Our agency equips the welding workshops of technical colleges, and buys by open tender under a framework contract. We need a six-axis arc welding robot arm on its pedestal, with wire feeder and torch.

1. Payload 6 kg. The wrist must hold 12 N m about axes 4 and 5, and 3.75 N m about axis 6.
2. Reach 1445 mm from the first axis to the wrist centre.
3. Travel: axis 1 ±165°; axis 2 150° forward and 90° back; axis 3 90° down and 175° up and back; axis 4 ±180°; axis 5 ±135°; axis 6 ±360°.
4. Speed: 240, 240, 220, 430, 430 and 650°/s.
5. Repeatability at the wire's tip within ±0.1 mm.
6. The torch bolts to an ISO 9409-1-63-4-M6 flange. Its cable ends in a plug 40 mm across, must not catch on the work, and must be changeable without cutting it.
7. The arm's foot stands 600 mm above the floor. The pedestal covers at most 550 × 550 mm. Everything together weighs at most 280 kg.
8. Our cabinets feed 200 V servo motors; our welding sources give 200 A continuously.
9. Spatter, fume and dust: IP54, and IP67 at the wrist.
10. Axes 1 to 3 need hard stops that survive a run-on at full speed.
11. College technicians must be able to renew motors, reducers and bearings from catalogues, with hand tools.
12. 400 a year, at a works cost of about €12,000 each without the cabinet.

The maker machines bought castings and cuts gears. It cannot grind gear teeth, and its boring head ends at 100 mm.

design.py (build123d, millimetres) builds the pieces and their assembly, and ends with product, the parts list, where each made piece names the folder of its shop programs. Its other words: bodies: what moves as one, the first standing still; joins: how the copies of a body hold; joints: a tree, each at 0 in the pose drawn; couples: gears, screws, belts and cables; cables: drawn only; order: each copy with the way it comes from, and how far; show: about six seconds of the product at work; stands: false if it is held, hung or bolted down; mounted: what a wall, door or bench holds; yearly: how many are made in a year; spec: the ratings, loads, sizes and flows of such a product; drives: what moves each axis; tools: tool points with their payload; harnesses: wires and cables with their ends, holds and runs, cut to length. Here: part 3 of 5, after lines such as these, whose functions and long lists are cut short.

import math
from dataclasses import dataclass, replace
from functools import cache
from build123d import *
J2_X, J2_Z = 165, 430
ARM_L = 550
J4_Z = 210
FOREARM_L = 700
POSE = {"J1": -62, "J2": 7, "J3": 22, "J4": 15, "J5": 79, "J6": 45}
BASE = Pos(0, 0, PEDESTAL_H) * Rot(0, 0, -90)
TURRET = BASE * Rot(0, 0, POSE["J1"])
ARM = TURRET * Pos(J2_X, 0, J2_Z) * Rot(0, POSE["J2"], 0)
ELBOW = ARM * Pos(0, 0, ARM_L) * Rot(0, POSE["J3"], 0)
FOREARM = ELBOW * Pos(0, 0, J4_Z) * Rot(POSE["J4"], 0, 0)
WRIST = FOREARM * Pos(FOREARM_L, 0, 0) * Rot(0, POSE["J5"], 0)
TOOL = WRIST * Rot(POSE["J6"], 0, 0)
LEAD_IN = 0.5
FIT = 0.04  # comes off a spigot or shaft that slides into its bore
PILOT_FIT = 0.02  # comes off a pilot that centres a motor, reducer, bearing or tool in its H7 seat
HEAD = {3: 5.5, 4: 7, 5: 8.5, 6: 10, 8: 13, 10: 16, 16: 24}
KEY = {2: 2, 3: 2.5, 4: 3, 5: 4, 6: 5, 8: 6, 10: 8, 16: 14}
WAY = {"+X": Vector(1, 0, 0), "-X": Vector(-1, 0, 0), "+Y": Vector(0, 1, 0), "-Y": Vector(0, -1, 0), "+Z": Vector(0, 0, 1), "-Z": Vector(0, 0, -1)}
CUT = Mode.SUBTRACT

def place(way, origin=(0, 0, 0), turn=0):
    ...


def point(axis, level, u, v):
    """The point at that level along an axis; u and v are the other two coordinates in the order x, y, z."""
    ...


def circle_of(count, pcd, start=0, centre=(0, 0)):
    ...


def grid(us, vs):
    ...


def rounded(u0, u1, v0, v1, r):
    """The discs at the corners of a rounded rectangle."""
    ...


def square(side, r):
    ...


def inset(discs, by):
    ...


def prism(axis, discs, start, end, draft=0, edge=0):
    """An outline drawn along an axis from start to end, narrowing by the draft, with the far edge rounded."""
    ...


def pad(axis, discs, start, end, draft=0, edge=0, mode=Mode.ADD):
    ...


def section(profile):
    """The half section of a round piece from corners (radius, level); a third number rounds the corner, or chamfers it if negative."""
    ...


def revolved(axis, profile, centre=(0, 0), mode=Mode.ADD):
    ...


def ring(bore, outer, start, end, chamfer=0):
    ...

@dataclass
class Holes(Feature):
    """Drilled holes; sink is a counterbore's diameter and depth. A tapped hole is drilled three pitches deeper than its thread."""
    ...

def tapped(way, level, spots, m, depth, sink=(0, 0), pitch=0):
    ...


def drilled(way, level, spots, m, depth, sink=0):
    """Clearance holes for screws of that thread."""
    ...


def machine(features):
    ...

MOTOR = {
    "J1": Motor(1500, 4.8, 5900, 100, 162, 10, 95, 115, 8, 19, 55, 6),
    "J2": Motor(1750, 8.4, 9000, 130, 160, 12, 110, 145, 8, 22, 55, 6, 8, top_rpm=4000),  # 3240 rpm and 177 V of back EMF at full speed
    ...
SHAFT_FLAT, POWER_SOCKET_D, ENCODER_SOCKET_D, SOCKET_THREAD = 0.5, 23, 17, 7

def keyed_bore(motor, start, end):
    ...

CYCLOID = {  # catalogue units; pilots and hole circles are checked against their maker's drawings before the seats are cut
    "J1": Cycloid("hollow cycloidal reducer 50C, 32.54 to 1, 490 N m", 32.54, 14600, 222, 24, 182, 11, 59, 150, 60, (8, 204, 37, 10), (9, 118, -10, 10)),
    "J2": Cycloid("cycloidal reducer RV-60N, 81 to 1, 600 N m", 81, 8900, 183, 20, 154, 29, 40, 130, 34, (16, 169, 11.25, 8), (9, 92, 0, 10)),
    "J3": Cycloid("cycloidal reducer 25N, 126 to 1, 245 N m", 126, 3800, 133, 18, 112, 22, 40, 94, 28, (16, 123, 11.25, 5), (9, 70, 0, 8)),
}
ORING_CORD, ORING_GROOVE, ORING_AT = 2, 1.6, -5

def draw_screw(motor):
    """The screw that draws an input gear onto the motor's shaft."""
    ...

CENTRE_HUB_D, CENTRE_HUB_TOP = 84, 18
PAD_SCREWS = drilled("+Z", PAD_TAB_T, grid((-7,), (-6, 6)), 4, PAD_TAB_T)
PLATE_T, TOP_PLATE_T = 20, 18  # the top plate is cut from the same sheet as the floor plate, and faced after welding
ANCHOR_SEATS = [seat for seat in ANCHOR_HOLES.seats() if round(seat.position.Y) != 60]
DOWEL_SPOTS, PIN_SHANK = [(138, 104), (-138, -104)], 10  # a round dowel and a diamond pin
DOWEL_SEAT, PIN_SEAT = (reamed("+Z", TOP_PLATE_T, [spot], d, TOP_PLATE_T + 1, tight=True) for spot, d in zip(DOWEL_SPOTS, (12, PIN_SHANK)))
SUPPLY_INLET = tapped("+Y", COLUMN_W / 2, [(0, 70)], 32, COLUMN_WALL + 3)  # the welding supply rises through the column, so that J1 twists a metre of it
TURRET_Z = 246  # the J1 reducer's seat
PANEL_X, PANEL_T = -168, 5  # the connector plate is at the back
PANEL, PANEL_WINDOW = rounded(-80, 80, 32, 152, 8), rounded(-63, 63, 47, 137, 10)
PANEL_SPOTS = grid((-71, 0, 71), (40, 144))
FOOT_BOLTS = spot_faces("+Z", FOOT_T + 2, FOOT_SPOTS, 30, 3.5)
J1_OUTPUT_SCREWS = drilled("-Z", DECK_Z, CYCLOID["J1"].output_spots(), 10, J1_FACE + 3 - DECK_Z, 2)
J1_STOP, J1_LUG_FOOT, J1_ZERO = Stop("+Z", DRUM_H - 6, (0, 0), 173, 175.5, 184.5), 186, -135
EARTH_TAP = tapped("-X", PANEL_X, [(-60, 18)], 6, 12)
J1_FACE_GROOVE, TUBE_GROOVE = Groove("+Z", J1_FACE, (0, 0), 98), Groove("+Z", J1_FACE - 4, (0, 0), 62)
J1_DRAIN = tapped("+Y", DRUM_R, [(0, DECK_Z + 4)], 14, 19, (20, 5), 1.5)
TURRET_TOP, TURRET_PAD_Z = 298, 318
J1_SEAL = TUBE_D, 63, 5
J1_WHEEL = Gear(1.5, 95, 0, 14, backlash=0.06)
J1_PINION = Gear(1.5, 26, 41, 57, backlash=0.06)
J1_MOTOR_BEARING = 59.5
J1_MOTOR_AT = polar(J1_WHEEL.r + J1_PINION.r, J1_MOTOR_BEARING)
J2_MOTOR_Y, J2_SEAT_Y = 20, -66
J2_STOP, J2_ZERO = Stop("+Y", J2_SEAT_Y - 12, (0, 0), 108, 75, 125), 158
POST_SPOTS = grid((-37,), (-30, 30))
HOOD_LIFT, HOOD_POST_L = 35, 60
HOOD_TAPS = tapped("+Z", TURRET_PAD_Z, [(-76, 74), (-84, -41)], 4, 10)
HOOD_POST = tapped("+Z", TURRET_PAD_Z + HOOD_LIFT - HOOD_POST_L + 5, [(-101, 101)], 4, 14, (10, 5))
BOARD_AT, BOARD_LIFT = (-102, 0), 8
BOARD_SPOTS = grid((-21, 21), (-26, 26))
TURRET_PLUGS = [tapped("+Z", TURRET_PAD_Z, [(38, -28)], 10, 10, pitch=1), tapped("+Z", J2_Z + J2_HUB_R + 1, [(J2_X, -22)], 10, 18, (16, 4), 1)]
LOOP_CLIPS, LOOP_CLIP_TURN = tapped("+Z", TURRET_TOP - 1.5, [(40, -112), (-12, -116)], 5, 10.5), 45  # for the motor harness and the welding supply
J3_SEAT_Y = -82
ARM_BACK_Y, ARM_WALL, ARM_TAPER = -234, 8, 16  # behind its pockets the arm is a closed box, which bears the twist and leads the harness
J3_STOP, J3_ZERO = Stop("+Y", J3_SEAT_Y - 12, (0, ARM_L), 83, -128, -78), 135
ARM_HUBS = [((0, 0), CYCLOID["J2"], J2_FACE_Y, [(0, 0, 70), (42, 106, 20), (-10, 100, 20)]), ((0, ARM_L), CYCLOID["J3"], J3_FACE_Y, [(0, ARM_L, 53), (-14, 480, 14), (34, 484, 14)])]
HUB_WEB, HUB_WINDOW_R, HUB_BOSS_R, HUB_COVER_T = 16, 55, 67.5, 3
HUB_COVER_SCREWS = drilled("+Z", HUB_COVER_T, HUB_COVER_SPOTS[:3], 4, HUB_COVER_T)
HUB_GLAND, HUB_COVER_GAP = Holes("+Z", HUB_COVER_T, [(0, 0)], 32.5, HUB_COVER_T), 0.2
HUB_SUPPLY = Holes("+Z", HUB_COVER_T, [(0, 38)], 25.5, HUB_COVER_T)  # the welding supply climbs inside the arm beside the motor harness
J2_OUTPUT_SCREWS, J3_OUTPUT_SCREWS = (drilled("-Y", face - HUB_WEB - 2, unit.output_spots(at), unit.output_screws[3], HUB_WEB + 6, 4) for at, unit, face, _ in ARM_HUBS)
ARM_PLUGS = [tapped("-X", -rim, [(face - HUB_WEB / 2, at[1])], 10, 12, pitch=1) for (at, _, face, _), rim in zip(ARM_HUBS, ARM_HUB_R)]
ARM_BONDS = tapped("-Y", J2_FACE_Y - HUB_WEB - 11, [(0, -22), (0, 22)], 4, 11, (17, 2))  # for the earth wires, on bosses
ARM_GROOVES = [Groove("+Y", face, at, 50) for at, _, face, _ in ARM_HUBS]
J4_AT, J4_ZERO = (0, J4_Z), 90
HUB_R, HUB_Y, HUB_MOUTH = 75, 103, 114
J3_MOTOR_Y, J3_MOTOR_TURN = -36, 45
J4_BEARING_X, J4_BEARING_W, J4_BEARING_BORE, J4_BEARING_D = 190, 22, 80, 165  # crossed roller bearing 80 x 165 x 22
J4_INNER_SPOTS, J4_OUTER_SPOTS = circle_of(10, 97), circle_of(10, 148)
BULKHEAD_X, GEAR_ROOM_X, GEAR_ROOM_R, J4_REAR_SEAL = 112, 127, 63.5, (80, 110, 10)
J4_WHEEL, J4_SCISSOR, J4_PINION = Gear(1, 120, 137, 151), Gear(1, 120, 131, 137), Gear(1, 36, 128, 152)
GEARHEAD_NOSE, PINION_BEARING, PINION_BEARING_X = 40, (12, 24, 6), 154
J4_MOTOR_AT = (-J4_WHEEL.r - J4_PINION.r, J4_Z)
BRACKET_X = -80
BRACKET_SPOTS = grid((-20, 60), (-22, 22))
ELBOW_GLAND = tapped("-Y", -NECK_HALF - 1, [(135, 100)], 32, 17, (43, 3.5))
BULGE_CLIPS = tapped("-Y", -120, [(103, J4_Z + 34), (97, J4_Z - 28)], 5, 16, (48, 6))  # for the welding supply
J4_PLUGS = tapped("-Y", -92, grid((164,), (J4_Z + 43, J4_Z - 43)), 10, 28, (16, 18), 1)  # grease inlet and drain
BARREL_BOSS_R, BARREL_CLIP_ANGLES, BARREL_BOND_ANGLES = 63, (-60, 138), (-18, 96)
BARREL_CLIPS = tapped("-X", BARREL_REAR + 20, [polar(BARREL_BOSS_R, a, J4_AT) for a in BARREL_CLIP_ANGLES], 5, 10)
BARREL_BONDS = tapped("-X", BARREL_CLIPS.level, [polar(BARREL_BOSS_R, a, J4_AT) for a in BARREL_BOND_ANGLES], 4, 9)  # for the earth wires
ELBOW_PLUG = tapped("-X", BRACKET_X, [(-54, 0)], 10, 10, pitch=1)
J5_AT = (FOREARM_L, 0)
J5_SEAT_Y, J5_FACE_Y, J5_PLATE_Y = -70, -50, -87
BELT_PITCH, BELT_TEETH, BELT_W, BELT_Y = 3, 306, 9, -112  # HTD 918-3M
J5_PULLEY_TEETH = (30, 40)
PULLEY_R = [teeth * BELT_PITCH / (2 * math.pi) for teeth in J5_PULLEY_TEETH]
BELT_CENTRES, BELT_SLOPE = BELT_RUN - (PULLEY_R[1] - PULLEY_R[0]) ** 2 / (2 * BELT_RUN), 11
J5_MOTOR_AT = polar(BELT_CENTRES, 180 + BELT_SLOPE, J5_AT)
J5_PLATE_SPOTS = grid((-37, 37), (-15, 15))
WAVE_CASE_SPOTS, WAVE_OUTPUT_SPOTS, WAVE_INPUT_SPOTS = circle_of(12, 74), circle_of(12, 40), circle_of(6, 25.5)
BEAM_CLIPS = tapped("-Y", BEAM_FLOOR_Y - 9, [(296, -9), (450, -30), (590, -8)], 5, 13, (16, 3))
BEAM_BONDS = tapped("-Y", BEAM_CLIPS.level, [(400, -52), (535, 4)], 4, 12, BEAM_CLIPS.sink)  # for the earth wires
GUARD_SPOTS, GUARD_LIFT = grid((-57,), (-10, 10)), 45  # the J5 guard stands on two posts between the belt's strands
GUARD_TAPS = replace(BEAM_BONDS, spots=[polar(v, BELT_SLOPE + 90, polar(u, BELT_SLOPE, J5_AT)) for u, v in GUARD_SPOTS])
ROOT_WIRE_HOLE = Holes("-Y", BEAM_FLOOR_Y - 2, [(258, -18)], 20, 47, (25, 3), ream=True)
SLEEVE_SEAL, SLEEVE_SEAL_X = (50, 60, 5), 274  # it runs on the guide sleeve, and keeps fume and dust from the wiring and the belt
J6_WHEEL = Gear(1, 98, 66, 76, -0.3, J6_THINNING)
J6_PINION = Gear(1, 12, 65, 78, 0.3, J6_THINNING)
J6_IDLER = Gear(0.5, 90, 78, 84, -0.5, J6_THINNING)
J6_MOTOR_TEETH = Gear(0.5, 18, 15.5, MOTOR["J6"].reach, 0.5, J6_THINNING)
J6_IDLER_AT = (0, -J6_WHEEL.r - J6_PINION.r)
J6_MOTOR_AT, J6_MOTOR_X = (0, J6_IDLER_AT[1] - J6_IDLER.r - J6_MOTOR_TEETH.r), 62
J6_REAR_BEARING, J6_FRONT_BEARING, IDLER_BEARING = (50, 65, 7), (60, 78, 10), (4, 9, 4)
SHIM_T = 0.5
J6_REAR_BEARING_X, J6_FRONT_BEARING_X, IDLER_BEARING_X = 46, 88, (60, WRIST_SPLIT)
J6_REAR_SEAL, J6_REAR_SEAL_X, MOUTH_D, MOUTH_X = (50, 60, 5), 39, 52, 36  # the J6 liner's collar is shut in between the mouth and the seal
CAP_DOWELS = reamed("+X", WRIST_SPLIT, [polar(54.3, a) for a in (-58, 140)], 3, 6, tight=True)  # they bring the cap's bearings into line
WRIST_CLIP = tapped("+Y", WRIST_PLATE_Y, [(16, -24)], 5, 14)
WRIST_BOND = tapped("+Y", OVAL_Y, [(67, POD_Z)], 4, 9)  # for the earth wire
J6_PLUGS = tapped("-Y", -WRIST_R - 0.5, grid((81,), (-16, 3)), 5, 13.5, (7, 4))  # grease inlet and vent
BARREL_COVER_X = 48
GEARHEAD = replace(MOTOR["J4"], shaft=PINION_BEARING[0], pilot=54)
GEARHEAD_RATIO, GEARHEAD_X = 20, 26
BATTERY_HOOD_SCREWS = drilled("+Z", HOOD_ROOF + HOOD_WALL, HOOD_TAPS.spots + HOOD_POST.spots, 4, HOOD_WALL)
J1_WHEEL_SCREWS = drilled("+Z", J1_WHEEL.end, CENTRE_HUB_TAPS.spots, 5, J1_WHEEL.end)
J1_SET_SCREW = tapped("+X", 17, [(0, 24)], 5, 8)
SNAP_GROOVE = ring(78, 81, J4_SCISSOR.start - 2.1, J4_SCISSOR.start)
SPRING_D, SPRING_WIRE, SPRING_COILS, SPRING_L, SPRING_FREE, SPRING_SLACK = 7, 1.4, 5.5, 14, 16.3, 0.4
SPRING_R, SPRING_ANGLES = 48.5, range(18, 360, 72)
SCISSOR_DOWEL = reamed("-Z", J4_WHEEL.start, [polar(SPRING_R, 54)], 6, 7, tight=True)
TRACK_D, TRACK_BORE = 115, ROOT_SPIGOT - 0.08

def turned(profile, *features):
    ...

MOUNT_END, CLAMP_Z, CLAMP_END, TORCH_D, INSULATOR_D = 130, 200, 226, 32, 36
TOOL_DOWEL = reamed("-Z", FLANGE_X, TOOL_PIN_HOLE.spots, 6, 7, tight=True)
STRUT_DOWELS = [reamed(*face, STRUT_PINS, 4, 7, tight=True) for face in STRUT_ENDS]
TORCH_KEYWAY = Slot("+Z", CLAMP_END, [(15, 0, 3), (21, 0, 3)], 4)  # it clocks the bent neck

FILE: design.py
# ---------------------------------------------------------------- Sheet metal
@dataclass
class Strip:
    """A strip bent square along a middle line of corners, between two levels of the axis of its bends."""
    axis: str
    corners: list
    start: float
    end: float
    t: float
    radius: float
    holes: list
    mitre: tuple = ()  # what comes off the two corners of its far end, along and across
    lug: tuple = ()  # what stands out sideways at its far end: its width, and the level that it reaches

    def mitres(self):
        """The corners that come off, each point as its distance from the far end and its level."""
        return [[(0, level), (self.mitre[0], level), (0, level + inward * self.mitre[1])] for level, inward in ((self.start, 1), (self.end, -1)) if self.mitre]

    def lug_face(self):
        """The lug with its root in the strip: x runs along the strip from its far end, and y is the level."""
        (width, level), r = self.lug, self.t
        return section([(0, self.end), (-width - 2 * r, self.end), (-width - 2 * r, self.start), (-width, self.start, r), (-width, level, r), (0, level, r)])

    def shape(self):
        corners = [Vector(*corner) for corner in self.corners]
        ways = [(b - a).normalized() for a, b in zip(corners, corners[1:])]
        sides = []
        for hand in (1, -1):
            side = []
            for corner, a, b in zip(corners, ways[:1] + ways, ways + ways[-1:]):
                turn = a.cross(b).Z
                at = corner + Vector(0, 0, hand).cross(a + b) * (self.t / (2 if turn else 4))
                side.append((at.X, at.Y, self.radius + self.t * (turn * hand < 0)) if turn else (at.X, at.Y))
            sides += side[::hand]
        u, v = point(self.axis, 0, 1, 0), point(self.axis, 0, 0, 1)
        with BuildPart() as strip:
            extrude(Plane(point(self.axis, self.start, 0, 0), x_dir=u, z_dir=u.cross(v)) * section(sides), self.end - self.start, dir=WAY["+" + self.axis])
            for mitre in self.mitres():
                extrude(Face(Wire.make_polygon([point(self.axis, level, *tuple(corners[-1] - ways[-1] * back)[:2]) for back, level in mitre])), self.t, both=True, mode=CUT)
            if self.lug:
                far, along = (point(self.axis, 0, p.X, p.Y) for p in (corners[-1], ways[-1]))
                extrude(Plane(far, x_dir=along, z_dir=along.cross(WAY["+" + self.axis])) * self.lug_face(), self.t / 2, both=True)
            machine(self.holes)
        return strip.part


def clip_reach(d, way=0):
    """From a P-clip's screw to the middle of its first bundle, or a further one: across, and up from its foot."""
    return d / 2 + 6.5 + way * (d + 1), d / 2 + 2.3


TRUNK_D, LOOP_D, SUPPLY_D = 17, 25, 19
CLIPS = {"Trunk clip": (TRUNK_D, 1), "Supply clip": (SUPPLY_D, 1), "Branch clip": (13, 1), "Lead clip": (13, 1), "Arm clip": (LOOP_D, 1), "Barrel clip": (9, 1), "Root clip": (5, 2), "Beam clip": (3.5, 2), "Wrist clip": (3.5, 2)}  # bore and ways
POST_X, POST_T, POST_TOP, POST_CLIP_Z = -61, 5, 520, 472
POST_SCREWS = drilled("+Z", TURRET_PAD_Z + POST_T, POST_SPOTS, 6, POST_T)
POST_CLIP = drilled("+X", POST_X + POST_T / 2, [(-clip_reach(TRUNK_D)[0], POST_CLIP_Z)], 5, POST_T)
POST_GROMMET = Holes("+X", POST_X + POST_T / 2, [(0, TURRET_PAD_Z + 29)], 14, POST_T)
POST = Strip("Y", [(-29, TURRET_PAD_Z + POST_T / 2), (POST_X, TURRET_PAD_Z + POST_T / 2), (POST_X, POST_TOP - POST_T / 2), (22, POST_TOP - POST_T / 2)], -45, 45, POST_T, POST_T,
             [POST_SCREWS, POST_CLIP, Holes("+Z", POST_TOP, [(0, 0)], HUB_GLAND.d, POST_T), Holes("+Z", POST_TOP, POST_SPOTS, 12, POST_T), POST_GROMMET], (46, 35))
GASKET_T, GASKET_SQUEEZED = 1, 0.8
PANEL_IN, PANEL_OUT = PANEL_X - GASKET_SQUEEZED, PANEL_X - GASKET_SQUEEZED - PANEL_T
PANEL_SCREWS = drilled("-X", PANEL_OUT, PANEL_SPOTS, 5, PANEL_T + GASKET_T)
SOCKETS, SOCKET_Z = {"Power socket": (-39, 103), "Signal socket": (39, 83)}, 92  # y, and the pitch of the screws: heavy-duty bulkhead housings 16B and 10B


def socket_spots(pitch):
    return grid((-16, 16), (-pitch / 2, pitch / 2))


SOCKET_TAPS = tapped("-X", PANEL_OUT, [(y + u, SOCKET_Z + v) for y, pitch in SOCKETS.values() for u, v in socket_spots(pitch)], 4, PANEL_T + 2)
STAY_T, STAY_Z, STAY_Y = 3, 66, -clip_reach(TRUNK_D)[1]
STAY_CLIP_X, STAY_CLIP_Z, STAY_LUG_W = -80, 14, 20  # the lug holds the trunk level, just above the foot, so that J1 twists the greatest length of it
STAY_SCREWS = drilled("-X", PANEL_OUT, [(5, STAY_Z - 7), (5, STAY_Z + 7)], 5, PANEL_T + STAY_T)
STAY_CLIP = drilled("+Y", STAY_Y, [(STAY_CLIP_X, STAY_CLIP_Z + clip_reach(TRUNK_D)[0])], 5, STAY_T)
STAY = Strip("Z", [(PANEL_IN + STAY_T / 2, 14), (PANEL_IN + STAY_T / 2, STAY_Y - STAY_T / 2), (STAY_CLIP_X + STAY_LUG_W / 2, STAY_Y - STAY_T / 2)], STAY_Z - 15, STAY_Z + 15, STAY_T, STAY_T,
             [STAY_SCREWS, STAY_CLIP], lug=(STAY_LUG_W, STAY_CLIP_Z - 6))
SHELF_Z, SHELF_T, SHELF_END = 75, 5, -320
BRACKET_SCREWS = drilled("-X", BRACKET_X - SHELF_T, BRACKET_SPOTS, 8, SHELF_T)
FEEDER_SCREWS = drilled("-Z", SHELF_Z - SHELF_T, grid((-160, -300), (-18, 18)) + grid((-120, -175), (85,)), 6, SHELF_T)
LEAD_CLIP = drilled("-Z", SHELF_Z - SHELF_T, [(-296, 118)], 5, SHELF_T)
BRACKET = Strip("Y", [(BRACKET_X - SHELF_T / 2, -58), (BRACKET_X - SHELF_T / 2, SHELF_Z - SHELF_T / 2), (SHELF_END, SHELF_Z - SHELF_T / 2)], -42, 148, SHELF_T, 8, [BRACKET_SCREWS, FEEDER_SCREWS, LEAD_CLIP])
BRACE = [(BRACKET_X - SHELF_T, -40), (BRACKET_X - SHELF_T, -18), (-240, SHELF_Z - SHELF_T), (-280, SHELF_Z - SHELF_T)]
BRACE_Y = (140, -30)


def make_harness_post():
    return POST.shape()


def make_harness_stay():
    return STAY.shape()


def make_feeder_bracket():
    return BRACKET.shape()


@cache
def make_feeder_brace():
    with BuildPart() as brace:
        with BuildSketch(Plane.XZ):
            Polygon(*BRACE, align=None)
        extrude(amount=SHELF_T, dir=(0, -1, 0))
    return brace.part


def make_connector_plate():
    with BuildPart() as plate:
        pad("X", PANEL, PANEL_IN, PANEL_OUT)
        for y, pitch in SOCKETS.values():
            pad("X", rounded(y - 17.5, y + 17.5, SOCKET_Z - pitch / 2 + 9, SOCKET_Z + pitch / 2 - 9, 2), PANEL_IN, PANEL_OUT, mode=CUT)
        machine([PANEL_SCREWS, STAY_SCREWS, SOCKET_TAPS])
    return plate.part


def make_connector_gasket():
    with BuildPart() as gasket:
        pad("X", PANEL, PANEL_X, PANEL_X - GASKET_T)
        pad("X", PANEL_WINDOW, PANEL_X, PANEL_X - GASKET_T, mode=CUT)
        PANEL_SCREWS.cut()
    return gasket.part


BOARD_W, BOARD_L, BOARD_T = 62, 64, 1.6
CELL_HOLDER_SPOTS = grid((-2,), (-8.5, 8.5))


def make_battery_board():
    with BuildPart() as board:
        Box(BOARD_W, BOARD_L, BOARD_T, align=(Align.CENTER, Align.CENTER, Align.MIN))
        Holes("+Z", BOARD_T, BOARD_SPOTS + CELL_HOLDER_SPOTS, 3.2, BOARD_T).cut()
    return board.part


# ---------------------------------------------------------------- Bought drive parts
NOSE_END, NOSE_ORING_X, NOSE_ORING_BORE = J4_PINION.start - 2, BULKHEAD_X + 7, 37


def make_gearhead_case():
    with BuildPart() as case:
        pad("Z", square(GEARHEAD.frame, 6), GEARHEAD_X, BARREL_COVER_X)
        revolved("Z", ring(0, GEARHEAD.pilot, BARREL_COVER_X - 1, BULKHEAD_X - 2, 1))
        revolved("Z", ring(0, GEARHEAD_NOSE - PILOT_FIT, BULKHEAD_X - 4, NOSE_END, 1))
        revolved("Z", ring(NOSE_ORING_BORE, GEARHEAD_NOSE, NOSE_ORING_X - 1.4, NOSE_ORING_X + 1.4), mode=CUT)
        revolved("Z", [(0, GEARHEAD_X), (25, GEARHEAD_X), (25, GEARHEAD_X + 3), (21, GEARHEAD_X + 3), (21, 92), (8.5, 92), (8.5, NOSE_END), (0, NOSE_END)], mode=CUT)
        drilled("+Z", BARREL_COVER_X, GEARHEAD.spots(), 5, BARREL_COVER_X - GEARHEAD_X).cut()
    return case.part


def make_gearhead_sun():
    with BuildPart() as sun:
        revolved("Z", [(0, GEARHEAD_X + 3), (10, GEARHEAD_X + 3), (10, 52), (3, 52), (3, 63 - FIT), (0, 63 - FIT)])
        keyed_bore(MOTOR["J4"], GEARHEAD_X, GEARHEAD_X + MOTOR["J4"].reach + 1)
    return sun.part


def make_gearhead_carrier():
    r, tip, key = GEARHEAD.shaft / 2, PINION_BEARING_X + PINION_BEARING[2], GEARHEAD.key / 2 - 0.01
    with BuildPart() as carrier:
        revolved("Z", [(0, 63), (3.5, 63), (3.5, 53), (21 - FIT, 53), (21 - FIT, 91.9), (8.5 - FIT, 91.9), (8.5 - FIT, J4_PINION.start), (r, J4_PINION.start), (r, tip, -LEAD_IN), (0, tip)])
        pad("X", [(0, J4_PINION.start + 4, key), (0, J4_PINION.end - 4, key)], 0, r + 0.4 * GEARHEAD.key)
    return carrier.part


def make_snap_ring():
    with BuildPart() as snap:
        revolved("Z", ring(2 * SNAP_GROOVE[0][0], 83.6, J4_SCISSOR.start - 2.05, J4_SCISSOR.start - 0.05))
        pad("Z", rounded(30, 50, -3, 3, 1), 0, J4_SCISSOR.start, mode=CUT)
    return snap.part


def make_j4_bearing_outer():
    return turned([(62.1, 0), (J4_BEARING_D / 2, 0, -1), (J4_BEARING_D / 2, J4_BEARING_W, -1), (62.1, J4_BEARING_W), (62.1, 17), (68.1, 11), (62.1, 5)], drilled("+Z", J4_BEARING_W, J4_OUTER_SPOTS, 5, J4_BEARING_W))


def make_j4_bearing_inner():
    return turned([(J4_BEARING_BORE / 2, 0, -1), (62.05, 0), (62.05, 5), (68.05, 11), (62.05, 17), (62.05, J4_BEARING_W), (J4_BEARING_BORE / 2, J4_BEARING_W, -1)],
                  drilled("+Z", J4_BEARING_W, J4_INNER_SPOTS, 5, J4_BEARING_W))


# Strain wave reducer, hollow unit 17: flange seat on z = 0, output face up
WAVE_RATIO, WAVE_INPUT_END = 50, -35.5
WAVE_SCREWS = drilled("+Z", 7, WAVE_CASE_SPOTS, 3, 7)
WAVE_OUTPUT_TAPS = tapped("+Z", J5_FACE_Y - J5_SEAT_Y, WAVE_OUTPUT_SPOTS, 3, 8)
WAVE_INPUT_TAPS = tapped("-Z", WAVE_INPUT_END, WAVE_INPUT_SPOTS, 3, 5)


def make_wave_housing():
    return turned([(12.1, -28.5), (31.98, -28.5, -0.8), (31.98, 0), (42, 0), (42, 7), (32, 7), (32, 19, -0.8), (27.03, 19), (27.03, 2.2), (12.1, 2.2)], WAVE_SCREWS)


def make_wave_output():
    return turned(ring(24.1, 54 - FIT, 2.3, WAVE_OUTPUT_TAPS.level, 0.3), WAVE_OUTPUT_TAPS)


def make_wave_input():
    return turned([(9.5, WAVE_INPUT_END), (15.99, WAVE_INPUT_END, -0.3), (15.99, -28.7), (12, -28.7), (12, 21, -0.5), (9.5, 21)], WAVE_INPUT_TAPS)


PULLEY_FACE, PULLEY_RIM, BELT_LAND, BELT_BACK = 10.3, 1.2, 0.38, 0.8
LARGE_PULLEY_SEAT = BELT_Y - J5_SEAT_Y - WAVE_INPUT_END
PULLEY_SCREWS = drilled("+Z", LARGE_PULLEY_SEAT + 12, WAVE_INPUT_SPOTS, 3, 12)
PULLEY_SET_SCREW = tapped("+X", 10, [(0, -10)], 4, 6.5)


def pulley_rim(teeth):
    """Teeth and flanges of an HTD 3M pulley, with the belt's middle on z = 0."""
    r, half = teeth * BELT_PITCH / (2 * math.pi) - BELT_LAND, PULLEY_FACE / 2
    revolved("Z", ring(0, 2 * r, -half, half))
    Holes("+Z", half, circle_of(teeth, 2 * r - 0.6), 2, PULLEY_FACE).cut()
    for z in (half, -half - PULLEY_RIM):
        revolved("Z", ring(0, 2 * r + 4, z, z + PULLEY_RIM))


def make_small_pulley():
    with BuildPart() as pulley:
        pulley_rim(J5_PULLEY_TEETH[0])
        revolved("Z", ring(0, 20, -14, 0))
        Hole(MOTOR["J5"].shaft / 2)
        PULLEY_SET_SCREW.cut()
    return pulley.part


def make_large_pulley():
    with BuildPart() as pulley:
        pulley_rim(J5_PULLEY_TEETH[1])
        revolved("Z", [(0, 0), (18, 0), (18, LARGE_PULLEY_SEAT - 3), (16, LARGE_PULLEY_SEAT - 3), (16, LARGE_PULLEY_SEAT), (0, LARGE_PULLEY_SEAT)])
        revolved("Z", ring(0, 32, PULLEY_SCREWS.level, 10), mode=CUT)
        Hole(9.5)
        PULLEY_SCREWS.cut()
    return pulley.part


def make_belt():
    with BuildPart() as belt:
        wheels = [(*J5_MOTOR_AT, PULLEY_R[0]), (*J5_AT, PULLEY_R[1])]
        pad("Y", inset(wheels, -BELT_BACK), BELT_Y - BELT_W / 2, BELT_Y + BELT_W / 2)
        pad("Y", inset(wheels, BELT_LAND), BELT_Y - BELT_W, BELT_Y + BELT_W, mode=CUT)
    return belt.part


J5_PLATE_T = 5
J5_PLATE_TAPS = tapped("+Z", J5_PLATE_T, MOTOR["J5"].spots(), 4, J5_PLATE_T + 2)


def make_j5_motor_plate():
    with BuildPart() as plate:  # its slots let the belt be tightened
        with BuildSketch():
            RectangleRounded(92, 46, 8)
            Circle(MOTOR["J5"].pilot / 2 + 0.2, mode=CUT)
            with Locations(*J5_PLATE_SPOTS):
                SlotCenterToCenter(4, 5, mode=CUT)
        extrude(amount=J5_PLATE_T)
        J5_PLATE_TAPS.cut()
    return plate.part


GUARD_T, GUARD_OUTLINE = 3, [(0, 0, 24), (-56, 15, 8), (-56, -15, 8)]
GUARD_SCREWS = drilled("+Z", GUARD_T, GUARD_SPOTS, 4, GUARD_T)
GUARD_CLIP = tapped("+Z", GUARD_T, [(-36, clip_reach(CLIPS["Wrist clip"][0], 0.5)[0])], 5, GUARD_T + 2)


def make_j5_guard():
    """It covers the large pulley, its screws and the belt. The J5 liner reaches through it, and the wrist's wires are clipped on its outer face."""
    with BuildPart() as guard:
        pad("Z", GUARD_OUTLINE, 0, GUARD_T)
        machine([Holes("+Z", GUARD_T, [(0, 0)], 19, GUARD_T), GUARD_SCREWS, GUARD_CLIP])
    return guard.part


# ---------------------------------------------------------------- Standard parts
def hexagon(across, start, end, mode=Mode.ADD):
    add(Solid.extrude(Face(Wire.make_polygon([(*p, start) for p in circle_of(6, across * 2 / math.sqrt(3))])), (0, 0, end - start)), mode=mode)


@cache
def make_screw(standard, m, length):
    with BuildPart() as screw:
        revolved("Z", [(0, -length), (m / 2, -length, -0.1 * m), (m / 2, 0), (0, 0)])
        if standard == "ISO4762":
            revolved("Z", [(0, 0), (HEAD[m] / 2, 0), (HEAD[m] / 2, m, -0.1 * m), (0, m)])
            hexagon(KEY[m], 0.45 * m, m, CUT)
        elif standard == "ISO7380":
            revolved("Z", [(0, 0), (0.95 * m, 0), (0.95 * m, 0.15 * m), (0.55 * m, 0.55 * m, 0.4 * m), (0, 0.55 * m)])
            hexagon(KEY[m - 1], 0.15 * m, m, CUT)
        else:
            hexagon(m / 2, -0.4 * length, 0, CUT)
    return screw.part

@cache
def make_nut(m, across, height):
    with BuildPart() as nut:
        hexagon(across, 0, height)
        Hole(m / 2)
    return nut.part


@cache
def make_anchor():
    with BuildPart() as anchor:  # stud, washer and nut as one, without the length in the floor
        revolved("Z", [(0, -PLATE_T), (8, -PLATE_T), (8, 0), (15, 0), (15, 3), (8, 3), (8, 45, -1.5), (0, 45)])
        hexagon(24, 3, 17)
    return anchor.part


@cache
def make_bearing_ring(bore, outer, width, inner):
    middle, ball = (bore + outer) / 4 + (0 if inner else 0.02), (outer - bore) / 12
    land, seat = (middle - ball, bore / 2) if inner else (middle + ball / 2, outer / 2)
    return turned([(seat, 0, -0.2), (land, 0), (land, 0.3 * width), (middle + ball, 0.3 * width), (middle + ball, 0.7 * width), (land, 0.7 * width), (land, width), (seat, width, -0.2)])


SEALS = {"J1 seal": J1_SEAL, "J4 seal": (TRACK_D, 130, 8), "J4 rear seal": J4_REAR_SEAL, "Sleeve seal": SLEEVE_SEAL, "J6 rear seal": J6_REAR_SEAL, "J6 front seal": (60, 70, 5)}


def make_lip_seal(bore, outer, width):
    r, rim = bore / 2, outer / 2 + 0.1
    return turned([(r + 1, 0), (rim, 0), (rim, width, -0.4), (rim - 1.5, width), (rim - 1.5, 1.5), (r + 2.2, 1.5), (r + 1.6, width - 0.5), (r - 0.2, width - 0.5), (r - 0.2, width - 1.5)])


def make_oring(unit):
    with BuildPart() as oring:
        Torus(unit.body / 2 - ORING_GROOVE + ORING_CORD / 2, ORING_CORD / 2)
    return oring.part


@cache
def make_plain_oring(bore):
    with BuildPart() as oring:
        Torus((bore + ORING_CORD) / 2, ORING_CORD / 2)
    return oring.part


LOCK_WASHER_T = 0.7


@cache
def make_lock_washer(bore, outer):
    return turned(ring(bore, outer, 0, LOCK_WASHER_T), Holes("+Z", LOCK_WASHER_T, circle_of(8, outer), 2, LOCK_WASHER_T))


def make_shim():
    return turned(ring(60, J6_REAR_BEARING[1] - 0.2, 0, SHIM_T))


DOWELS = {"Foot dowel": (12, 28), "Cap dowel": (3, 10), "Tool dowel": (6, 12), "Strut dowel": (4, 12), "Scissor dowel": (6, 12)}


@cache
def make_dowel(d, length):
    return turned(ring(0, d, 0, length, d / 10))


def make_diamond_pin():
    """It bears along y only, and so forgives an error in the pitch of the holes along x."""
    d, head, shank = DOWELS["Foot dowel"][0], 11.5, 12
    with BuildPart() as pin:
        revolved("Z", [(0, -shank), (PIN_SHANK / 2, -shank, -1), (PIN_SHANK / 2, 0), (d / 2, 0), (d / 2, head, -1.5), (0, head)])
        with BuildSketch():
            Circle(d)
            Polygon((4.5, 0), (0, 8), (-4.5, 0), (0, -8), mode=CUT)
        extrude(amount=head, mode=CUT)
    return pin.part


PLUGS = {"Grease plug": (10, 1, 8, 14, 5), "Drain plug": (14, 1.5, 12, 19, 6)}  # DIN 908: thread, pitch, length, head and key


@cache
def make_plug(m, pitch, length, head, key):
    with BuildPart() as plug:
        revolved("Z", [(0, -length), (m / 2, -length, -0.6 * pitch), (m / 2, 0), (head / 2, 0), (head / 2, 3, -0.5), (0, 3)])
        hexagon(key, -2, 3, CUT)
    return plug.part


@cache
def make_arm_plug():
    with BuildPart() as plug:
        revolved("Z", [(0, -8), (5, -8, -0.6), (5, 0, -0.6), (0, 0)])
        hexagon(5, -4, 0, CUT)
    return plug.part


GLAND_L, GLAND_THREAD = 30, 9
# Thread, bore and length. The supply's glands have an insert with a hole for each of its three lines, drawn as one bore
GLANDS = {"Supply gland": (32, SUPPLY_D, GLAND_L), "Post gland": (32, SUPPLY_D, 60), "Elbow gland": (32, LOOP_D + 0.5, GLAND_L)}


@cache
def make_gland(m, bore, length):
    with BuildPart() as gland:
        revolved("Z", [(0, -GLAND_THREAD), (m / 2, -GLAND_THREAD, -0.8), (m / 2, GLAND_L, 3), (0, GLAND_L)])
        hexagon(m + 4, 0, 5)
        hexagon(m + 4, 11, 22)
        if length > GLAND_L:  # bend guard
            revolved("Z", [(0, 22), (m / 2 - 1, 22), (bore / 2 + 1, length), (0, length)])
        Hole(bore / 2)
    return gland.part


@cache
def make_hub_gland(d, hole, rim):
    """Its two shells close round the bundle, and the halves of the hub cover hold them by their groove."""
    bore, neck, t = d / 2 + 0.25, hole / 2, HUB_COVER_T
    return turned([(bore, -t - 3, 1), (rim, -t - 3), (rim, -t, -LEAD_IN), (neck, -t), (neck, 0), (rim, 0, -LEAD_IN), (rim, 4), (neck, 4, 2), (neck, GLAND_L, 2), (bore, GLAND_L)])


def make_grommet():
    r, t = POST_GROMMET.d / 2, POST.t
    return turned([(r - 2, -t - 1.5), (r - 0.5, -t - 1.5), (r + 0.6, -t), (r, -t), (r, 0), (r + 2, 0), (r + 2, 1.5, 1), (r - 2, 1.5)])


CLIP_T = 1.8


@cache
def make_p_clip(d, ways):
    """The screw stands on the origin, and the bundles run along y."""
    eyes = [(-across, up, up) for across, up in (clip_reach(d, way) for way in range(ways))]
    with BuildPart() as clip:
        pad("Y", eyes, -6, 6)
        pad("Z", [(eyes[0][0], -4.9, 1), (0, 0, 5.8), (eyes[0][0], 4.9, 1)], 0, CLIP_T)
        for x, z, _ in eyes:
            pad("Y", [(x, z, d / 2)], -6, 6, mode=CUT)
        Hole(2.65)
        revolved("Z", ring(0, 9, CLIP_T, 2 * eyes[0][2]), mode=CUT)
    return clip.part


# Thread, width across flats, length, and depth of the female thread; the stud is two diameters long
STANDOFFS = {"Board standoff": (3, 5.5, BOARD_LIFT, 6), "Hood standoff": (4, 8, HOOD_POST_L, 10), "Deck standoff": (4, 8, HOOD_LIFT, 10), "Guard standoff": (4, 8, GUARD_LIFT, 10)}


@cache
def make_standoff(m, across, length, depth):
    with BuildPart() as standoff:
        hexagon(across, 0, length)
        revolved("Z", ring(0, m, -2 * m, 0))
        Holes("+Z", length, [(0, 0)], m, depth).cut()
    return standoff.part


SOCKET_FLANGE, SOCKET_DEPTH = 4, 14


@cache
def make_socket(pitch):
    half = pitch / 2
    insert = rounded(-17, 17, 9.5 - half, half - 9.5, 2)
    with BuildPart() as socket:
        pad("Z", rounded(-21.5, 21.5, -half - 5, half + 5, 4), 0, SOCKET_FLANGE)
        pad("Z", rounded(-21, 21, 5 - half, half - 5, 4), SOCKET_FLANGE, 28)
        pad("Z", insert, 0, -SOCKET_DEPTH)
        pad("Z", insert, 14, 28, mode=CUT)
        if pitch == SOCKETS["Power socket"][1]:
            machine([Holes("+Z", 14, grid(range(-10, 11, 4), range(-15, 16, 6)), 2.5, 8), Holes("+Z", 14, grid((-10, 0, 10), (-30, 30)), 5, 8)])
        else:
            Holes("+Z", 14, grid(range(-10, 11, 4), range(-18, 19, 6)), 2.5, 8).cut()
        drilled("+Z", SOCKET_FLANGE, socket_spots(pitch), 4, SOCKET_FLANGE).cut()
    return socket.part


PLUG_OUT, PLUG_L = 22, 46


@cache
def make_angled_plug(socket):
    """It screws onto its socket along -z, and its cable leaves toward +x."""
    d = socket + 4
    with BuildPart() as plug:
        revolved("Z", [(0, SOCKET_THREAD + 2), (socket / 2, SOCKET_THREAD + 2), (socket / 2, 0), (d / 2, 0, -1), (d / 2, 11, -1), (d / 2 - 2, 11), (d / 2 - 2, PLUG_OUT + d / 2 - 1, 5), (0, PLUG_OUT + d / 2 - 1)])
        revolved("X", [(0, 0), (d / 2 - 3, 0), (d / 2 - 3, PLUG_L - 14), (d / 2 - 1, PLUG_L - 14), (d / 2 - 1, PLUG_L, -2), (0, PLUG_L)], (0, PLUG_OUT))
    return plug.part


# ---------------------------------------------------------------- Wire feeder, in the elbow's frame
FEEDER_TAPS, VALVE_BOX_TAPS = (tapped("-Z", SHELF_Z, spots, 6, 13) for spots in (FEEDER_SCREWS.spots[:4], FEEDER_SCREWS.spots[4:]))
FEED_MOTOR = Pos(-291, 72, 182) * Rot(0, -21, 0)
OUTLET_X, VALVE_BOX_X, INLET_X, FITTING_L, TORCH_PLUG_END = -88, -194, -345, 36, 60
TORCH_PLUG_R = 20  # it passes the torch mount, the spindle and the guide sleeve
GAS_AT, BUTTON_SPOTS = (62, 102), [(84, 176), (98, 132)]
TERMINAL = tapped("-Y", -26, [(-115, J4_Z + 14)], 8, 16)  # for the welding lead
LUG_T, WASHER_T, CONICAL_WASHER_T, LUG_ANGLE = 2.5, 1.6, 2, 63
TERMINAL_STACK, TERMINAL_SCREW_L = LUG_T + WASHER_T + CONICAL_WASHER_T, 20
OUTLET_TAP = tapped("+X", OUTLET_X, [J4_AT], 16, 16, pitch=1.5)
GAS_TAP = tapped("+X", OUTLET_X, [GAS_AT], 10, 10, pitch=1)
KNOB_Z, KNOB_TAP = 256, tapped("+Z", 245, [(-170, 0)], 6, 12)
GEARBOX_SCREWS = drilled("+Y", 98, [(-290, 136), (-244, 148)], 6, 72, 35)
GEARBOX_TAPS = tapped("+Y", 26, GEARBOX_SCREWS.spots, 6, 12)
FEED_MOTOR_SCREWS = drilled("-Z", -8, grid((-10, 10), (31.5,)), 4, 8)
FEED_MOTOR_TAPS = tapped("-Z", 0, FEED_MOTOR_SCREWS.spots, 4, 10)


def make_feeder_frame():
    with BuildPart() as frame:
        pad("Z", rounded(-325, -100, -30, 45, 6), SHELF_Z, SHELF_Z + 20)
        pad("Y", rounded(-325, -142, SHELF_Z + 10, 245, 8), 14, 26)
        pad("X", rounded(-26, 26, J4_Z - 30, J4_Z + 30, 5), OUTLET_X, -150)
        pad("X", [(*J4_AT, 14)], -305, INLET_X)
        pad("Y", rounded(-325, -305, J4_Z - 12, J4_Z + 12, 3), 0, 20)
        for x, z in grid((-190, -260), (J4_Z - 20.5, J4_Z + 16.5)):  # feed rolls
            pad("Y", [(x, z, abs(z - J4_Z) - 0.5)], 14, -8)
        pad("Y", rounded(-182, -160, 226, KNOB_TAP.level, 2), 14, -7)  # pressure arm
        machine([FEEDER_TAPS, OUTLET_TAP, TERMINAL, KNOB_TAP, GEARBOX_TAPS])
    return frame.part


def make_feeder_cover():
    with BuildPart() as cover:
        pad("Y", rounded(-338, -150, SHELF_Z + 20, KNOB_Z, 6), 30, -30, edge=4)
        pad("Y", rounded(-335, -149, SHELF_Z, 253, 4), 26, -27, mode=CUT)
        pad("X", [(*J4_AT, 14)], -305, INLET_X, mode=CUT)
        pad("Z", rounded(-268, -250, 14, 26, 3), KNOB_Z - 1, KNOB_Z + 5, edge=1.5)  # catch
        machine([GEARBOX_SCREWS, drilled("+Z", KNOB_Z, KNOB_TAP.spots, 6, 4)])
    return cover.part


def make_feeder_knob():
    with BuildPart() as knob:
        revolved("Z", [(0, -20), (3, -20), (3, 0), (14, 0), (14, 36, 2), (0, 36)])
    return knob.part


def make_feeder_gearbox():
    flange = turned(ring(0, 78, FEED_MOTOR_SCREWS.level, 0), FEED_MOTOR_SCREWS)
    with BuildPart() as gearbox:
        add(FEED_MOTOR * prism("Y", [(-26, -66, 10), (52, -66, 14), (52, -30, 14), (26, -12, 6), (-30, -12, 6)], -42, 26, edge=4))
        add(FEED_MOTOR * flange)
        GEARBOX_SCREWS.cut()
    return gearbox.part


def make_feeder_motor():
    with BuildPart() as motor:
        revolved("Z", [(0, 0), (37, 0), (37, 82), (38.5, 82), (37.5, 130, 20), (0, 130)])
        pad("X", rounded(-11, 11, 80, 104, 5), -43, 43)  # brush caps
        pad("Y", [(20, 106, 3.5)], 26, 35, edge=1.5)  # screw of the end cap
        FEED_MOTOR_TAPS.cut()
    return motor.part


def make_feeder_valve_box():
    with BuildPart() as box:
        pad("Y", rounded(VALVE_BOX_X, OUTLET_X, SHELF_Z, 223, 2), 45, 125, edge=1.5)
        pad("Y", rounded(VALVE_BOX_X + 1.5, OUTLET_X - 1.5, SHELF_Z + 22, 221.5, 1), 45, 123.5, mode=CUT)
        pad("X", [(*GAS_AT, 9)], OUTLET_X - 1, OUTLET_X - 10)
        machine([Holes("+X", OUTLET_X, BUTTON_SPOTS, 12, 2), GAS_TAP, VALVE_BOX_TAPS])
        for x in (-96, -184):
            pad("Y", [(x, 102, 4)], 125, 127.5, edge=2)
        for spot in ((72, 127), (90, 85), (117, 212)):
            pad("X", [(*spot, 3)], OUTLET_X, OUTLET_X + 2, edge=1.5)
        pad("X", rounded(60, 84, 149, 161, 2), OUTLET_X, OUTLET_X + 4, edge=1)  # rocker switch
        pad("X", [(68, 174, 4)], OUTLET_X, OUTLET_X + 5, edge=2)  # pilot lamp
        pad("Z", [(-160, 117, 4)], 223, 225.5, edge=2)  # screw of the lid
    return box.part


def make_feeder_buttons():
    with BuildPart() as buttons:  # inch and gas test
        pad("X", [(*spot, 9) for spot in BUTTON_SPOTS], OUTLET_X - 1.5, OUTLET_X - 12)
        for spot in BUTTON_SPOTS:
            pad("X", [(*spot, 6)], OUTLET_X - 2, OUTLET_X + 12, edge=1.5)
            pad("X", [(*spot, 8)], OUTLET_X, OUTLET_X + 4)
    return buttons.part


def make_feeder_gas_fitting():
    with BuildPart() as fitting:
        revolved("Z", ring(5, 12, 0, FITTING_L, 1))
        revolved("Z", ring(5, 10, -8, 0))
        hexagon(17, 6, 22)
        Hole(2.5)
    return fitting.part


def make_terminal_screw():
    """Under its head are a flat washer and a conical spring washer, 2.6 mm high when free and here pressed flat, which keeps the lug tight as the joint warms and cools."""
    with BuildPart() as screw:  # the captive washers are drawn in one with it
        add(make_screw("ISO4762", TERMINAL.d, TERMINAL_SCREW_L))
        revolved("Z", ring(0, 18, -CONICAL_WASHER_T, 0, 0.3))
        revolved("Z", ring(0, 16, -CONICAL_WASHER_T - WASHER_T, -CONICAL_WASHER_T))
    return screw.part


def make_terminal_boot():
    """It grips the screw's head, and covers it, the washers and the lug, whose lead leaves along +x."""
    outline, top = [(0, 0, 14), (32, 0, 12)], TERMINAL_STACK + TERMINAL.d
    with BuildPart() as boot:
        pad("Z", outline, 0.5, top + 6, edge=6)
        pad("Z", inset(outline, 2), 0, top + 4, edge=4, mode=CUT)
        split(bisect_by=Plane.YZ.offset(outline[1][0]), keep=Keep.BOTTOM)
        pad("Z", rounded(23, outline[1][0], -11.5, 11.5, 0.5), 0.5, -1.5)
        revolved("Z", [(0, top), (HEAD[8] / 2 - 0.4, top), (HEAD[8] / 2 - 0.4, TERMINAL_STACK + 1, -LEAD_IN), (8.5, TERMINAL_STACK + 1), (8.5, top + 5), (0, top + 5)])
    return boot.part


def make_torch_plug():
    return turned([(0, OUTLET_X - 12), (8, OUTLET_X - 12, -1), (8, OUTLET_X), (TORCH_PLUG_R, OUTLET_X, -2), (TORCH_PLUG_R, -40), (TORCH_PLUG_R - 0.5, -38), (TORCH_PLUG_R - 0.5, TORCH_PLUG_END), (0, TORCH_PLUG_END)])


# ---------------------------------------------------------------- Torch, about z along J6
NECK_Z, NECK_STRAIGHT, NECK_BEND, NECK_BEND_R, NECK_END = 364, 14, 20, 110, 42
NECK_TIP = Pos(0, NECK_BEND_R, NECK_Z + NECK_STRAIGHT) * Rot(-NECK_BEND, 0, 0) * Pos(0, -NECK_BEND_R, NECK_END)
WIRE_WAY = ring(0, 4, 0, NECK_Z)
BOOT_START, BOOT_END, NUT_END, COLLAR_END, HOLDER_L, GAS_PORT_Z, TIP_L = 118, 174, 192, 232, 60, 42, 26


def swivel_journal(play):
    return [(10 + play, MOUNT_END), (10 + play, 150 - play), (14 + play, 150 - play), (14 + play, 160 + play), (10 + play, 160 + play), (10 + play, BOOT_END), (2, BOOT_END)]


def make_swivel_stem():
    """The end of the torch cable. The boot turns on it with the torch; brushes inside carry the welding current and the shock sensor's pair across."""
    return turned([(2, BOOT_START), (20, BOOT_START), (20, MOUNT_END), *swivel_journal(0)])


def make_torch_boot():
    with BuildPart() as boot:
        revolved("Z", [(2, MOUNT_END + 1), (25, MOUNT_END + 1, 2), (23, BOOT_END, 3), (2, BOOT_END)])
        revolved("Z", [(2, MOUNT_END), *swivel_journal(0.05)], mode=CUT)
    return boot.part


def make_torch_cable_nut():
    with BuildPart() as nut:
        revolved("Z", ring(0, 30, BOOT_END, NUT_END))
        hexagon(32, BOOT_END + 2, NUT_END - 1)
        revolved("Z", ring(0, 16, BOOT_END, NUT_END), mode=CUT)
    return nut.part


def make_torch_body():
    with BuildPart() as body:
        revolved("Z", [(0, NUT_END - 14), (8, NUT_END - 14, -1), (8, NUT_END), (TORCH_D / 2, NUT_END, -1), (TORCH_D / 2, 254), (0, 254)])
        hexagon(38, COLLAR_END, 252)
        revolved("Z", WIRE_WAY, mode=CUT)
    return body.part


def make_torch_insulator():
    """It keeps the welding current out of the clamp and the wrist's bearings."""
    with BuildPart() as insulator:  # 10 mm and more of creepage at each end
        revolved("Z", [(0, NUT_END), (INSULATOR_D / 2, NUT_END, -LEAD_IN), (INSULATOR_D / 2, CLAMP_END), (27, CLAMP_END), (27, COLLAR_END + 3, 1), (24, COLLAR_END + 3), (24, COLLAR_END), (0, COLLAR_END)])
        pad("Z", inset(TORCH_KEYWAY.discs, PILOT_FIT), CLAMP_END, TORCH_KEYWAY.below(3.5))
        revolved("Z", ring(0, TORCH_D, NUT_END, COLLAR_END), mode=CUT)
    return insulator.part


def make_shock_sensor():
    with BuildPart() as sensor:
        pad("Z", square(42, 9), 254, 292)
        revolved("Z", [(0, 292), (24, 292, -1), (24, 302, -1), (10, 302), (10, 319), (14, 319, -1), (14, 332), (0, 332)])
        revolved("Z", WIRE_WAY, mode=CUT)
    return sensor.part


def make_sensor_bellows():
    return turned([(10, 302), (20, 302), (21, 308, 2), (16, 311, 1), (18, 315, 1.5), (14, 319), (10, 319)])


def make_neck_block():
    with BuildPart() as block:
        pad("Z", square(29, 2), 332, NECK_Z)
        revolved("Z", WIRE_WAY, mode=CUT)
    return block.part


def make_torch_neck():
    with BuildPart() as neck:
        with BuildLine(Plane.YZ):
            straight = Line((0, NECK_Z), (0, NECK_Z + NECK_STRAIGHT))
            bend = JernArc(straight @ 1, (0, 1), NECK_BEND_R, -NECK_BEND)
            Line(bend @ 1, bend @ 1 + (bend % 1) * NECK_END)
        with BuildSketch(Plane.XY.offset(NECK_Z)):
            Circle(9.5)
            Circle(2, mode=CUT)
        sweep()
    return neck.part


def make_tip_holder():
    ports = [Holes(way, 8, [(0, GAS_PORT_Z)], 2.5, 16) for way in ("+X", "+Y")]
    return turned([(2, 0), (9.5, 0), (9.5, 18, -1), (8, 18), (8, 48), (6, HOLDER_L), (2, HOLDER_L)], *ports)


def make_contact_tip():
    return turned([(0.7, HOLDER_L), (5, HOLDER_L), (5, HOLDER_L + TIP_L, -2), (0.7, HOLDER_L + TIP_L)])


# ---------------------------------------------------------------- Where the units sit
J1_CASE, J1_CARRIER = TURRET * place("-Z", (0, 0, TURRET_Z), -2 * CYCLOID["J1"].case_screws[2]), BASE * place("-Z", (0, 0, TURRET_Z), -2 * CYCLOID["J1"].output_screws[2])
J1_HUB, J1_GEAR = TURRET * place("-Z", (0, 0, TURRET_Z)), TURRET * Pos(0, 0, TURRET_Z + CENTRE_HUB_TOP - 2)
J2_CASE, J2_CARRIER = TURRET * place("-Y", (J2_X, J2_SEAT_Y, J2_Z)), ARM * place("-Y", (0, J2_SEAT_Y, 0))
J3_CASE, J3_CARRIER = ELBOW * place("-Y", (0, J3_SEAT_Y, 0)), ARM * place("-Y", (0, J3_SEAT_Y, ARM_L))
ELBOW_COVER_AT = ELBOW * place("+Y", (0, HUB_Y, 0))
BARREL, ROLL = ELBOW * place("+X", (0, *J4_AT)), FOREARM * place("+X")
GEARHEAD_AT = ELBOW * place("+X", (0, *J4_MOTOR_AT))
J4_PINION_AT = GEARHEAD_AT * Rot(0, 0, J4_PINION.meshing(J4_WHEEL, 180, POSE["J4"]))
WAVE, WAVE_OUTPUT = FOREARM * place("+Y", (FOREARM_L, J5_SEAT_Y, 0)), WRIST * place("+Y", (0, J5_SEAT_Y, 0))
J5_PLATE = FOREARM * place("-Y", point("Y", J5_PLATE_Y, *J5_MOTOR_AT))
SMALL_PULLEY, LARGE_PULLEY = FOREARM * place("-Y", point("Y", BELT_Y, *J5_MOTOR_AT)), FOREARM * place("-Y", (FOREARM_L, BELT_Y, 0))
GUARD = FOREARM * place("-Y", point("Y", GUARD_TAPS.below(GUARD_TAPS.sink[1] - GUARD_LIFT), *J5_AT), BELT_SLOPE)
HEAD_AT, SPINDLE = WRIST * place("+X"), TOOL * place("+X")
IDLER_TURN = J6_PINION.meshing(J6_WHEEL, -90, POSE["J6"])
IDLER = WRIST * place("+X", (0, *J6_IDLER_AT), IDLER_TURN)
STATOR = {
    "J1": TURRET * place("-Z", (*J1_MOTOR_AT, TURRET_PAD_Z), 180),
    "J2": TURRET * place("-Y", (J2_X, J2_MOTOR_Y, J2_Z), -90),
    "J3": ELBOW * place("-Y", (0, J3_MOTOR_Y, 0), J3_MOTOR_TURN),
    "J4": GEARHEAD_AT * place("+Z", (0, 0, GEARHEAD_X), -90),
    "J5": J5_PLATE,
    "J6": WRIST * place("+X", (J6_MOTOR_X, *J6_MOTOR_AT)),
}
ROTOR = {**STATOR, "J1": STATOR["J1"] * Rot(0, 0, 180 - J1_PINION.meshing(J1_WHEEL, J1_MOTOR_BEARING)), "J6": STATOR["J6"] * Rot(0, 0, J6_MOTOR_TEETH.meshing(J6_IDLER, -90, IDLER_TURN))}
PEDESTAL_TOP = BASE * Pos(0, 0, -TOP_PLATE_T)
HUB_COVERS = [ARM * place("-Y", point("Y", ARM_BACK_Y - 2, *at)) for at, *_ in ARM_HUBS]
BOARD = TURRET * Pos(*BOARD_AT, TURRET_PAD_Z + BOARD_LIFT)


def on(frame, *patterns, lift=0, turn=0):
    """The seats of hole patterns of a piece that lies in that frame."""
    return [frame * seat * Rot(0, 0, turn) for pattern in patterns for seat in pattern.seats(lift)]


def behind(seats, thickness):
    return [seat * place("-Z", (0, 0, -thickness)) for seat in seats]


SEATS = {
    "Floor anchor": ANCHOR_SEATS,
    "Foot dowel": on(PEDESTAL_TOP, DOWEL_SEAT, lift=-TOP_PLATE_T),
    "Diamond pin": on(PEDESTAL_TOP, PIN_SEAT, turn=math.degrees(math.atan2(*DOWEL_SPOTS[0][::-1]))),
    "Cap dowel": on(WRIST, CAP_DOWELS, lift=-CAP_DOWELS.depth),
    "Scissor dowel": on(ROLL, SCISSOR_DOWEL, lift=-SCISSOR_DOWEL.depth),
    "Tool dowel": on(SPINDLE, TOOL_DOWEL, lift=-TOOL_DOWEL.depth),
    "Strut dowel": on(SPINDLE, *STRUT_DOWELS, lift=-STRUT_DOWELS[0].depth),
    **{name: [BASE * place("-X", (PANEL_OUT, y, SOCKET_Z))] for name, (y, _) in SOCKETS.items()},
    "Supply gland": on(Pos(0, 0, PLATE_T), SUPPLY_INLET),
    "Post gland": [TURRET * Pos(0, 0, POST_TOP)],
    "Post grommet": on(TURRET, POST_GROMMET),
    "Hub cover": [cover * side for cover in HUB_COVERS for side in (Location(), Pos(0, 0, HUB_COVER_T) * Rot(0, 180, 0))],
    "Hub gland": [seat for cover in HUB_COVERS for seat in on(cover, HUB_GLAND)],
    "Hub supply gland": [seat for cover in HUB_COVERS for seat in on(cover, HUB_SUPPLY)],
    "Elbow gland": on(ELBOW, ELBOW_GLAND),
    "Trunk clip": [*on(BASE, STAY_CLIP, turn=-90), *on(TURRET, POST_CLIP, turn=180)],
    "Arm clip": on(TURRET, LOOP_CLIPS, turn=LOOP_CLIP_TURN)[:1],
    "Lead clip": on(ELBOW, LEAD_CLIP),
    "Lead clip nut": behind(on(ELBOW, LEAD_CLIP), SHELF_T),
    "Supply clip": on(TURRET, LOOP_CLIPS, turn=LOOP_CLIP_TURN)[1:] + on(ELBOW, BULGE_CLIPS, turn=180)[:1],
    "Branch clip": on(ELBOW, BULGE_CLIPS)[1:],
    "Barrel clip": on(ELBOW, BARREL_CLIPS, turn=-BARREL_CLIP_ANGLES[0])[:1],
    "Root bush": on(FOREARM, ROOT_WIRE_HOLE),
    "Root clip": [on(FOREARM, BEAM_CLIPS, turn=90)[0], on(ELBOW, BARREL_CLIPS, turn=-BARREL_CLIP_ANGLES[1] - 35)[1]],
    "Beam clip": on(FOREARM, BEAM_CLIPS, turn=90)[1:2],
    "Wrist clip": [*on(FOREARM, BEAM_CLIPS, turn=90)[2:], *on(WRIST, WRIST_CLIP), *on(GUARD, GUARD_CLIP, turn=90)],
    "Bond washer": [*on(ARM, ARM_BONDS), *on(ELBOW, BARREL_BONDS), *on(FOREARM, BEAM_BONDS), *on(WRIST, WRIST_BOND)],
    "Stop pad": [*on(BASE, J1_STOP), *on(ARM, J2_STOP, J3_STOP)],
    "Scissor spring": [ROLL * Rot(0, 0, angle) * place("+Y", (SPRING_R, -SPRING_L / 2, J4_WHEEL.start)) for angle in SPRING_ANGLES],
    "Grease plug": [*on(TURRET, *TURRET_PLUGS), *on(ELBOW, ELBOW_PLUG, J4_PLUGS)],
    "Arm plug": on(ARM, *ARM_PLUGS, lift=-2),
    "Drain plug": on(BASE, J1_DRAIN),

    "Wrist plug": on(WRIST, J6_PLUGS),
    "Earth lock washer": on(BASE, EARTH_TAP),
    "Tube O-ring": on(BASE, TUBE_GROOVE),
    "Base O-ring": on(BASE, J1_FACE_GROOVE),
    "Arm O-ring": on(ARM, *ARM_GROOVES),
    "Power plug": [STATOR[j] * place("+X", MOTOR[j].power_socket, turn) for j, turn in (("J1", 90), ("J2", 225))],
    "Encoder plug": [STATOR[j] * place("+X", MOTOR[j].encoder_socket, turn) for j, turn in (("J1", -90), ("J2", 215))],
    "Board standoff": [BOARD * Pos(*spot, -BOARD_LIFT) for spot in BOARD_SPOTS],
    "Hood standoff": on(TURRET, HOOD_POST),
    "Deck standoff": on(TURRET, HOOD_TAPS),
    "Guard standoff": on(FOREARM, GUARD_TAPS),
    "Idler bearing inner ring": [IDLER * Pos(0, 0, x) for x in IDLER_BEARING_X],
    "Idler bearing outer ring": [IDLER * Pos(0, 0, x) for x in IDLER_BEARING_X],
    "Feeder brace": [ELBOW * Pos(0, y, 0) for y in BRACE_Y],
    "Feeder terminal screw": on(ELBOW, TERMINAL, lift=TERMINAL_STACK),
    "Feeder terminal boot": on(ELBOW, TERMINAL, turn=LUG_ANGLE),
    "Stay nut": behind(on(BASE, STAY_SCREWS), STAY_SCREWS.depth),
}
SEATS["Gland locknut"] = behind(SEATS["Post gland"], POST_T)
SEATS["Trunk clip nut"] = behind(SEATS["Trunk clip"][:1], STAY.t) + behind(SEATS["Trunk clip"][1:], POST.t)

# Screws in metal are set in thread locker; motor flanges, cast covers and the wrist's covers are laid in liquid gasket. Neither is drawn
CAP, BUTTON, GRUB = "ISO4762", "ISO7380", "ISO4026"
SCREWS = {
    "Foot bolt": (CAP, 16, 40, on(BASE, FOOT_BOLTS)),
    "Connector plate screw": (CAP, 5, 16, on(BASE, PANEL_SCREWS)),
    "Earth screw": (CAP, 6, 10, on(BASE, EARTH_TAP, lift=LOCK_WASHER_T + 1)),
    "Bond screw": (CAP, 4, 8, [seat * Pos(0, 0, LOCK_WASHER_T + 0.8) for seat in SEATS["Bond washer"]]),
    "Socket screw": (CAP, 4, 8, [SEATS[name][0] * Pos(*spot, SOCKET_FLANGE) for name, (_, pitch) in SOCKETS.items() for spot in socket_spots(pitch)]),
    "Stay screw": (CAP, 5, 16, on(BASE, STAY_SCREWS)),
    **{f"{clip} screw": (CAP, 5, {"Trunk clip": 16, "Lead clip": 16}.get(clip, 10), [seat * Pos(0, 0, CLIP_T) for seat in SEATS[clip]]) for clip in CLIPS},
    "J1 case screw": (CAP, 10, 40, on(J1_CASE, CYCLOID["J1"].holes)),
    "J1 output screw": (CAP, 10, 35, on(BASE, J1_OUTPUT_SCREWS)),
    "J1 gear screw": (CAP, 5, 20, on(J1_GEAR, J1_WHEEL_SCREWS)),
    "J1 set screw": (GRUB, 5, 6, on(ROTOR["J1"], J1_SET_SCREW, lift=0.9)),
    **{f"{j} motor screw": (CAP, MOTOR[j].screw, length, on(STATOR[j], MOTOR[j].holes)) for j, length in zip(MOTOR, (25, 25, 20, 40, 10, 12))},
    "Stop pad screw": (BUTTON, 4, 10, [seat for stop_pad in SEATS["Stop pad"] for seat in on(stop_pad, PAD_SCREWS)]),
    "Post screw": (CAP, 6, 16, on(TURRET, POST_SCREWS)),
    "Board screw": (CAP, 3, 6, [BOARD * Pos(*spot, BOARD_T) for spot in BOARD_SPOTS]),
    "Battery hood screw": (BUTTON, 4, 10, on(TURRET, BATTERY_HOOD_SCREWS)),
    "J2 case screw": (CAP, 8, 35, on(J2_CASE, CYCLOID["J2"].holes)),
    "J2 output screw": (CAP, 10, 30, on(ARM, J2_OUTPUT_SCREWS)),
    "J2 draw screw": (CAP, 8, 30, on(ROTOR["J2"], draw_screw(MOTOR["J2"]))),
    "Hub cover screw": (BUTTON, 4, 10, [seat for cover in HUB_COVERS for turn in (0, 180) for seat in on(cover * Rot(0, 0, turn), HUB_COVER_SCREWS)]),
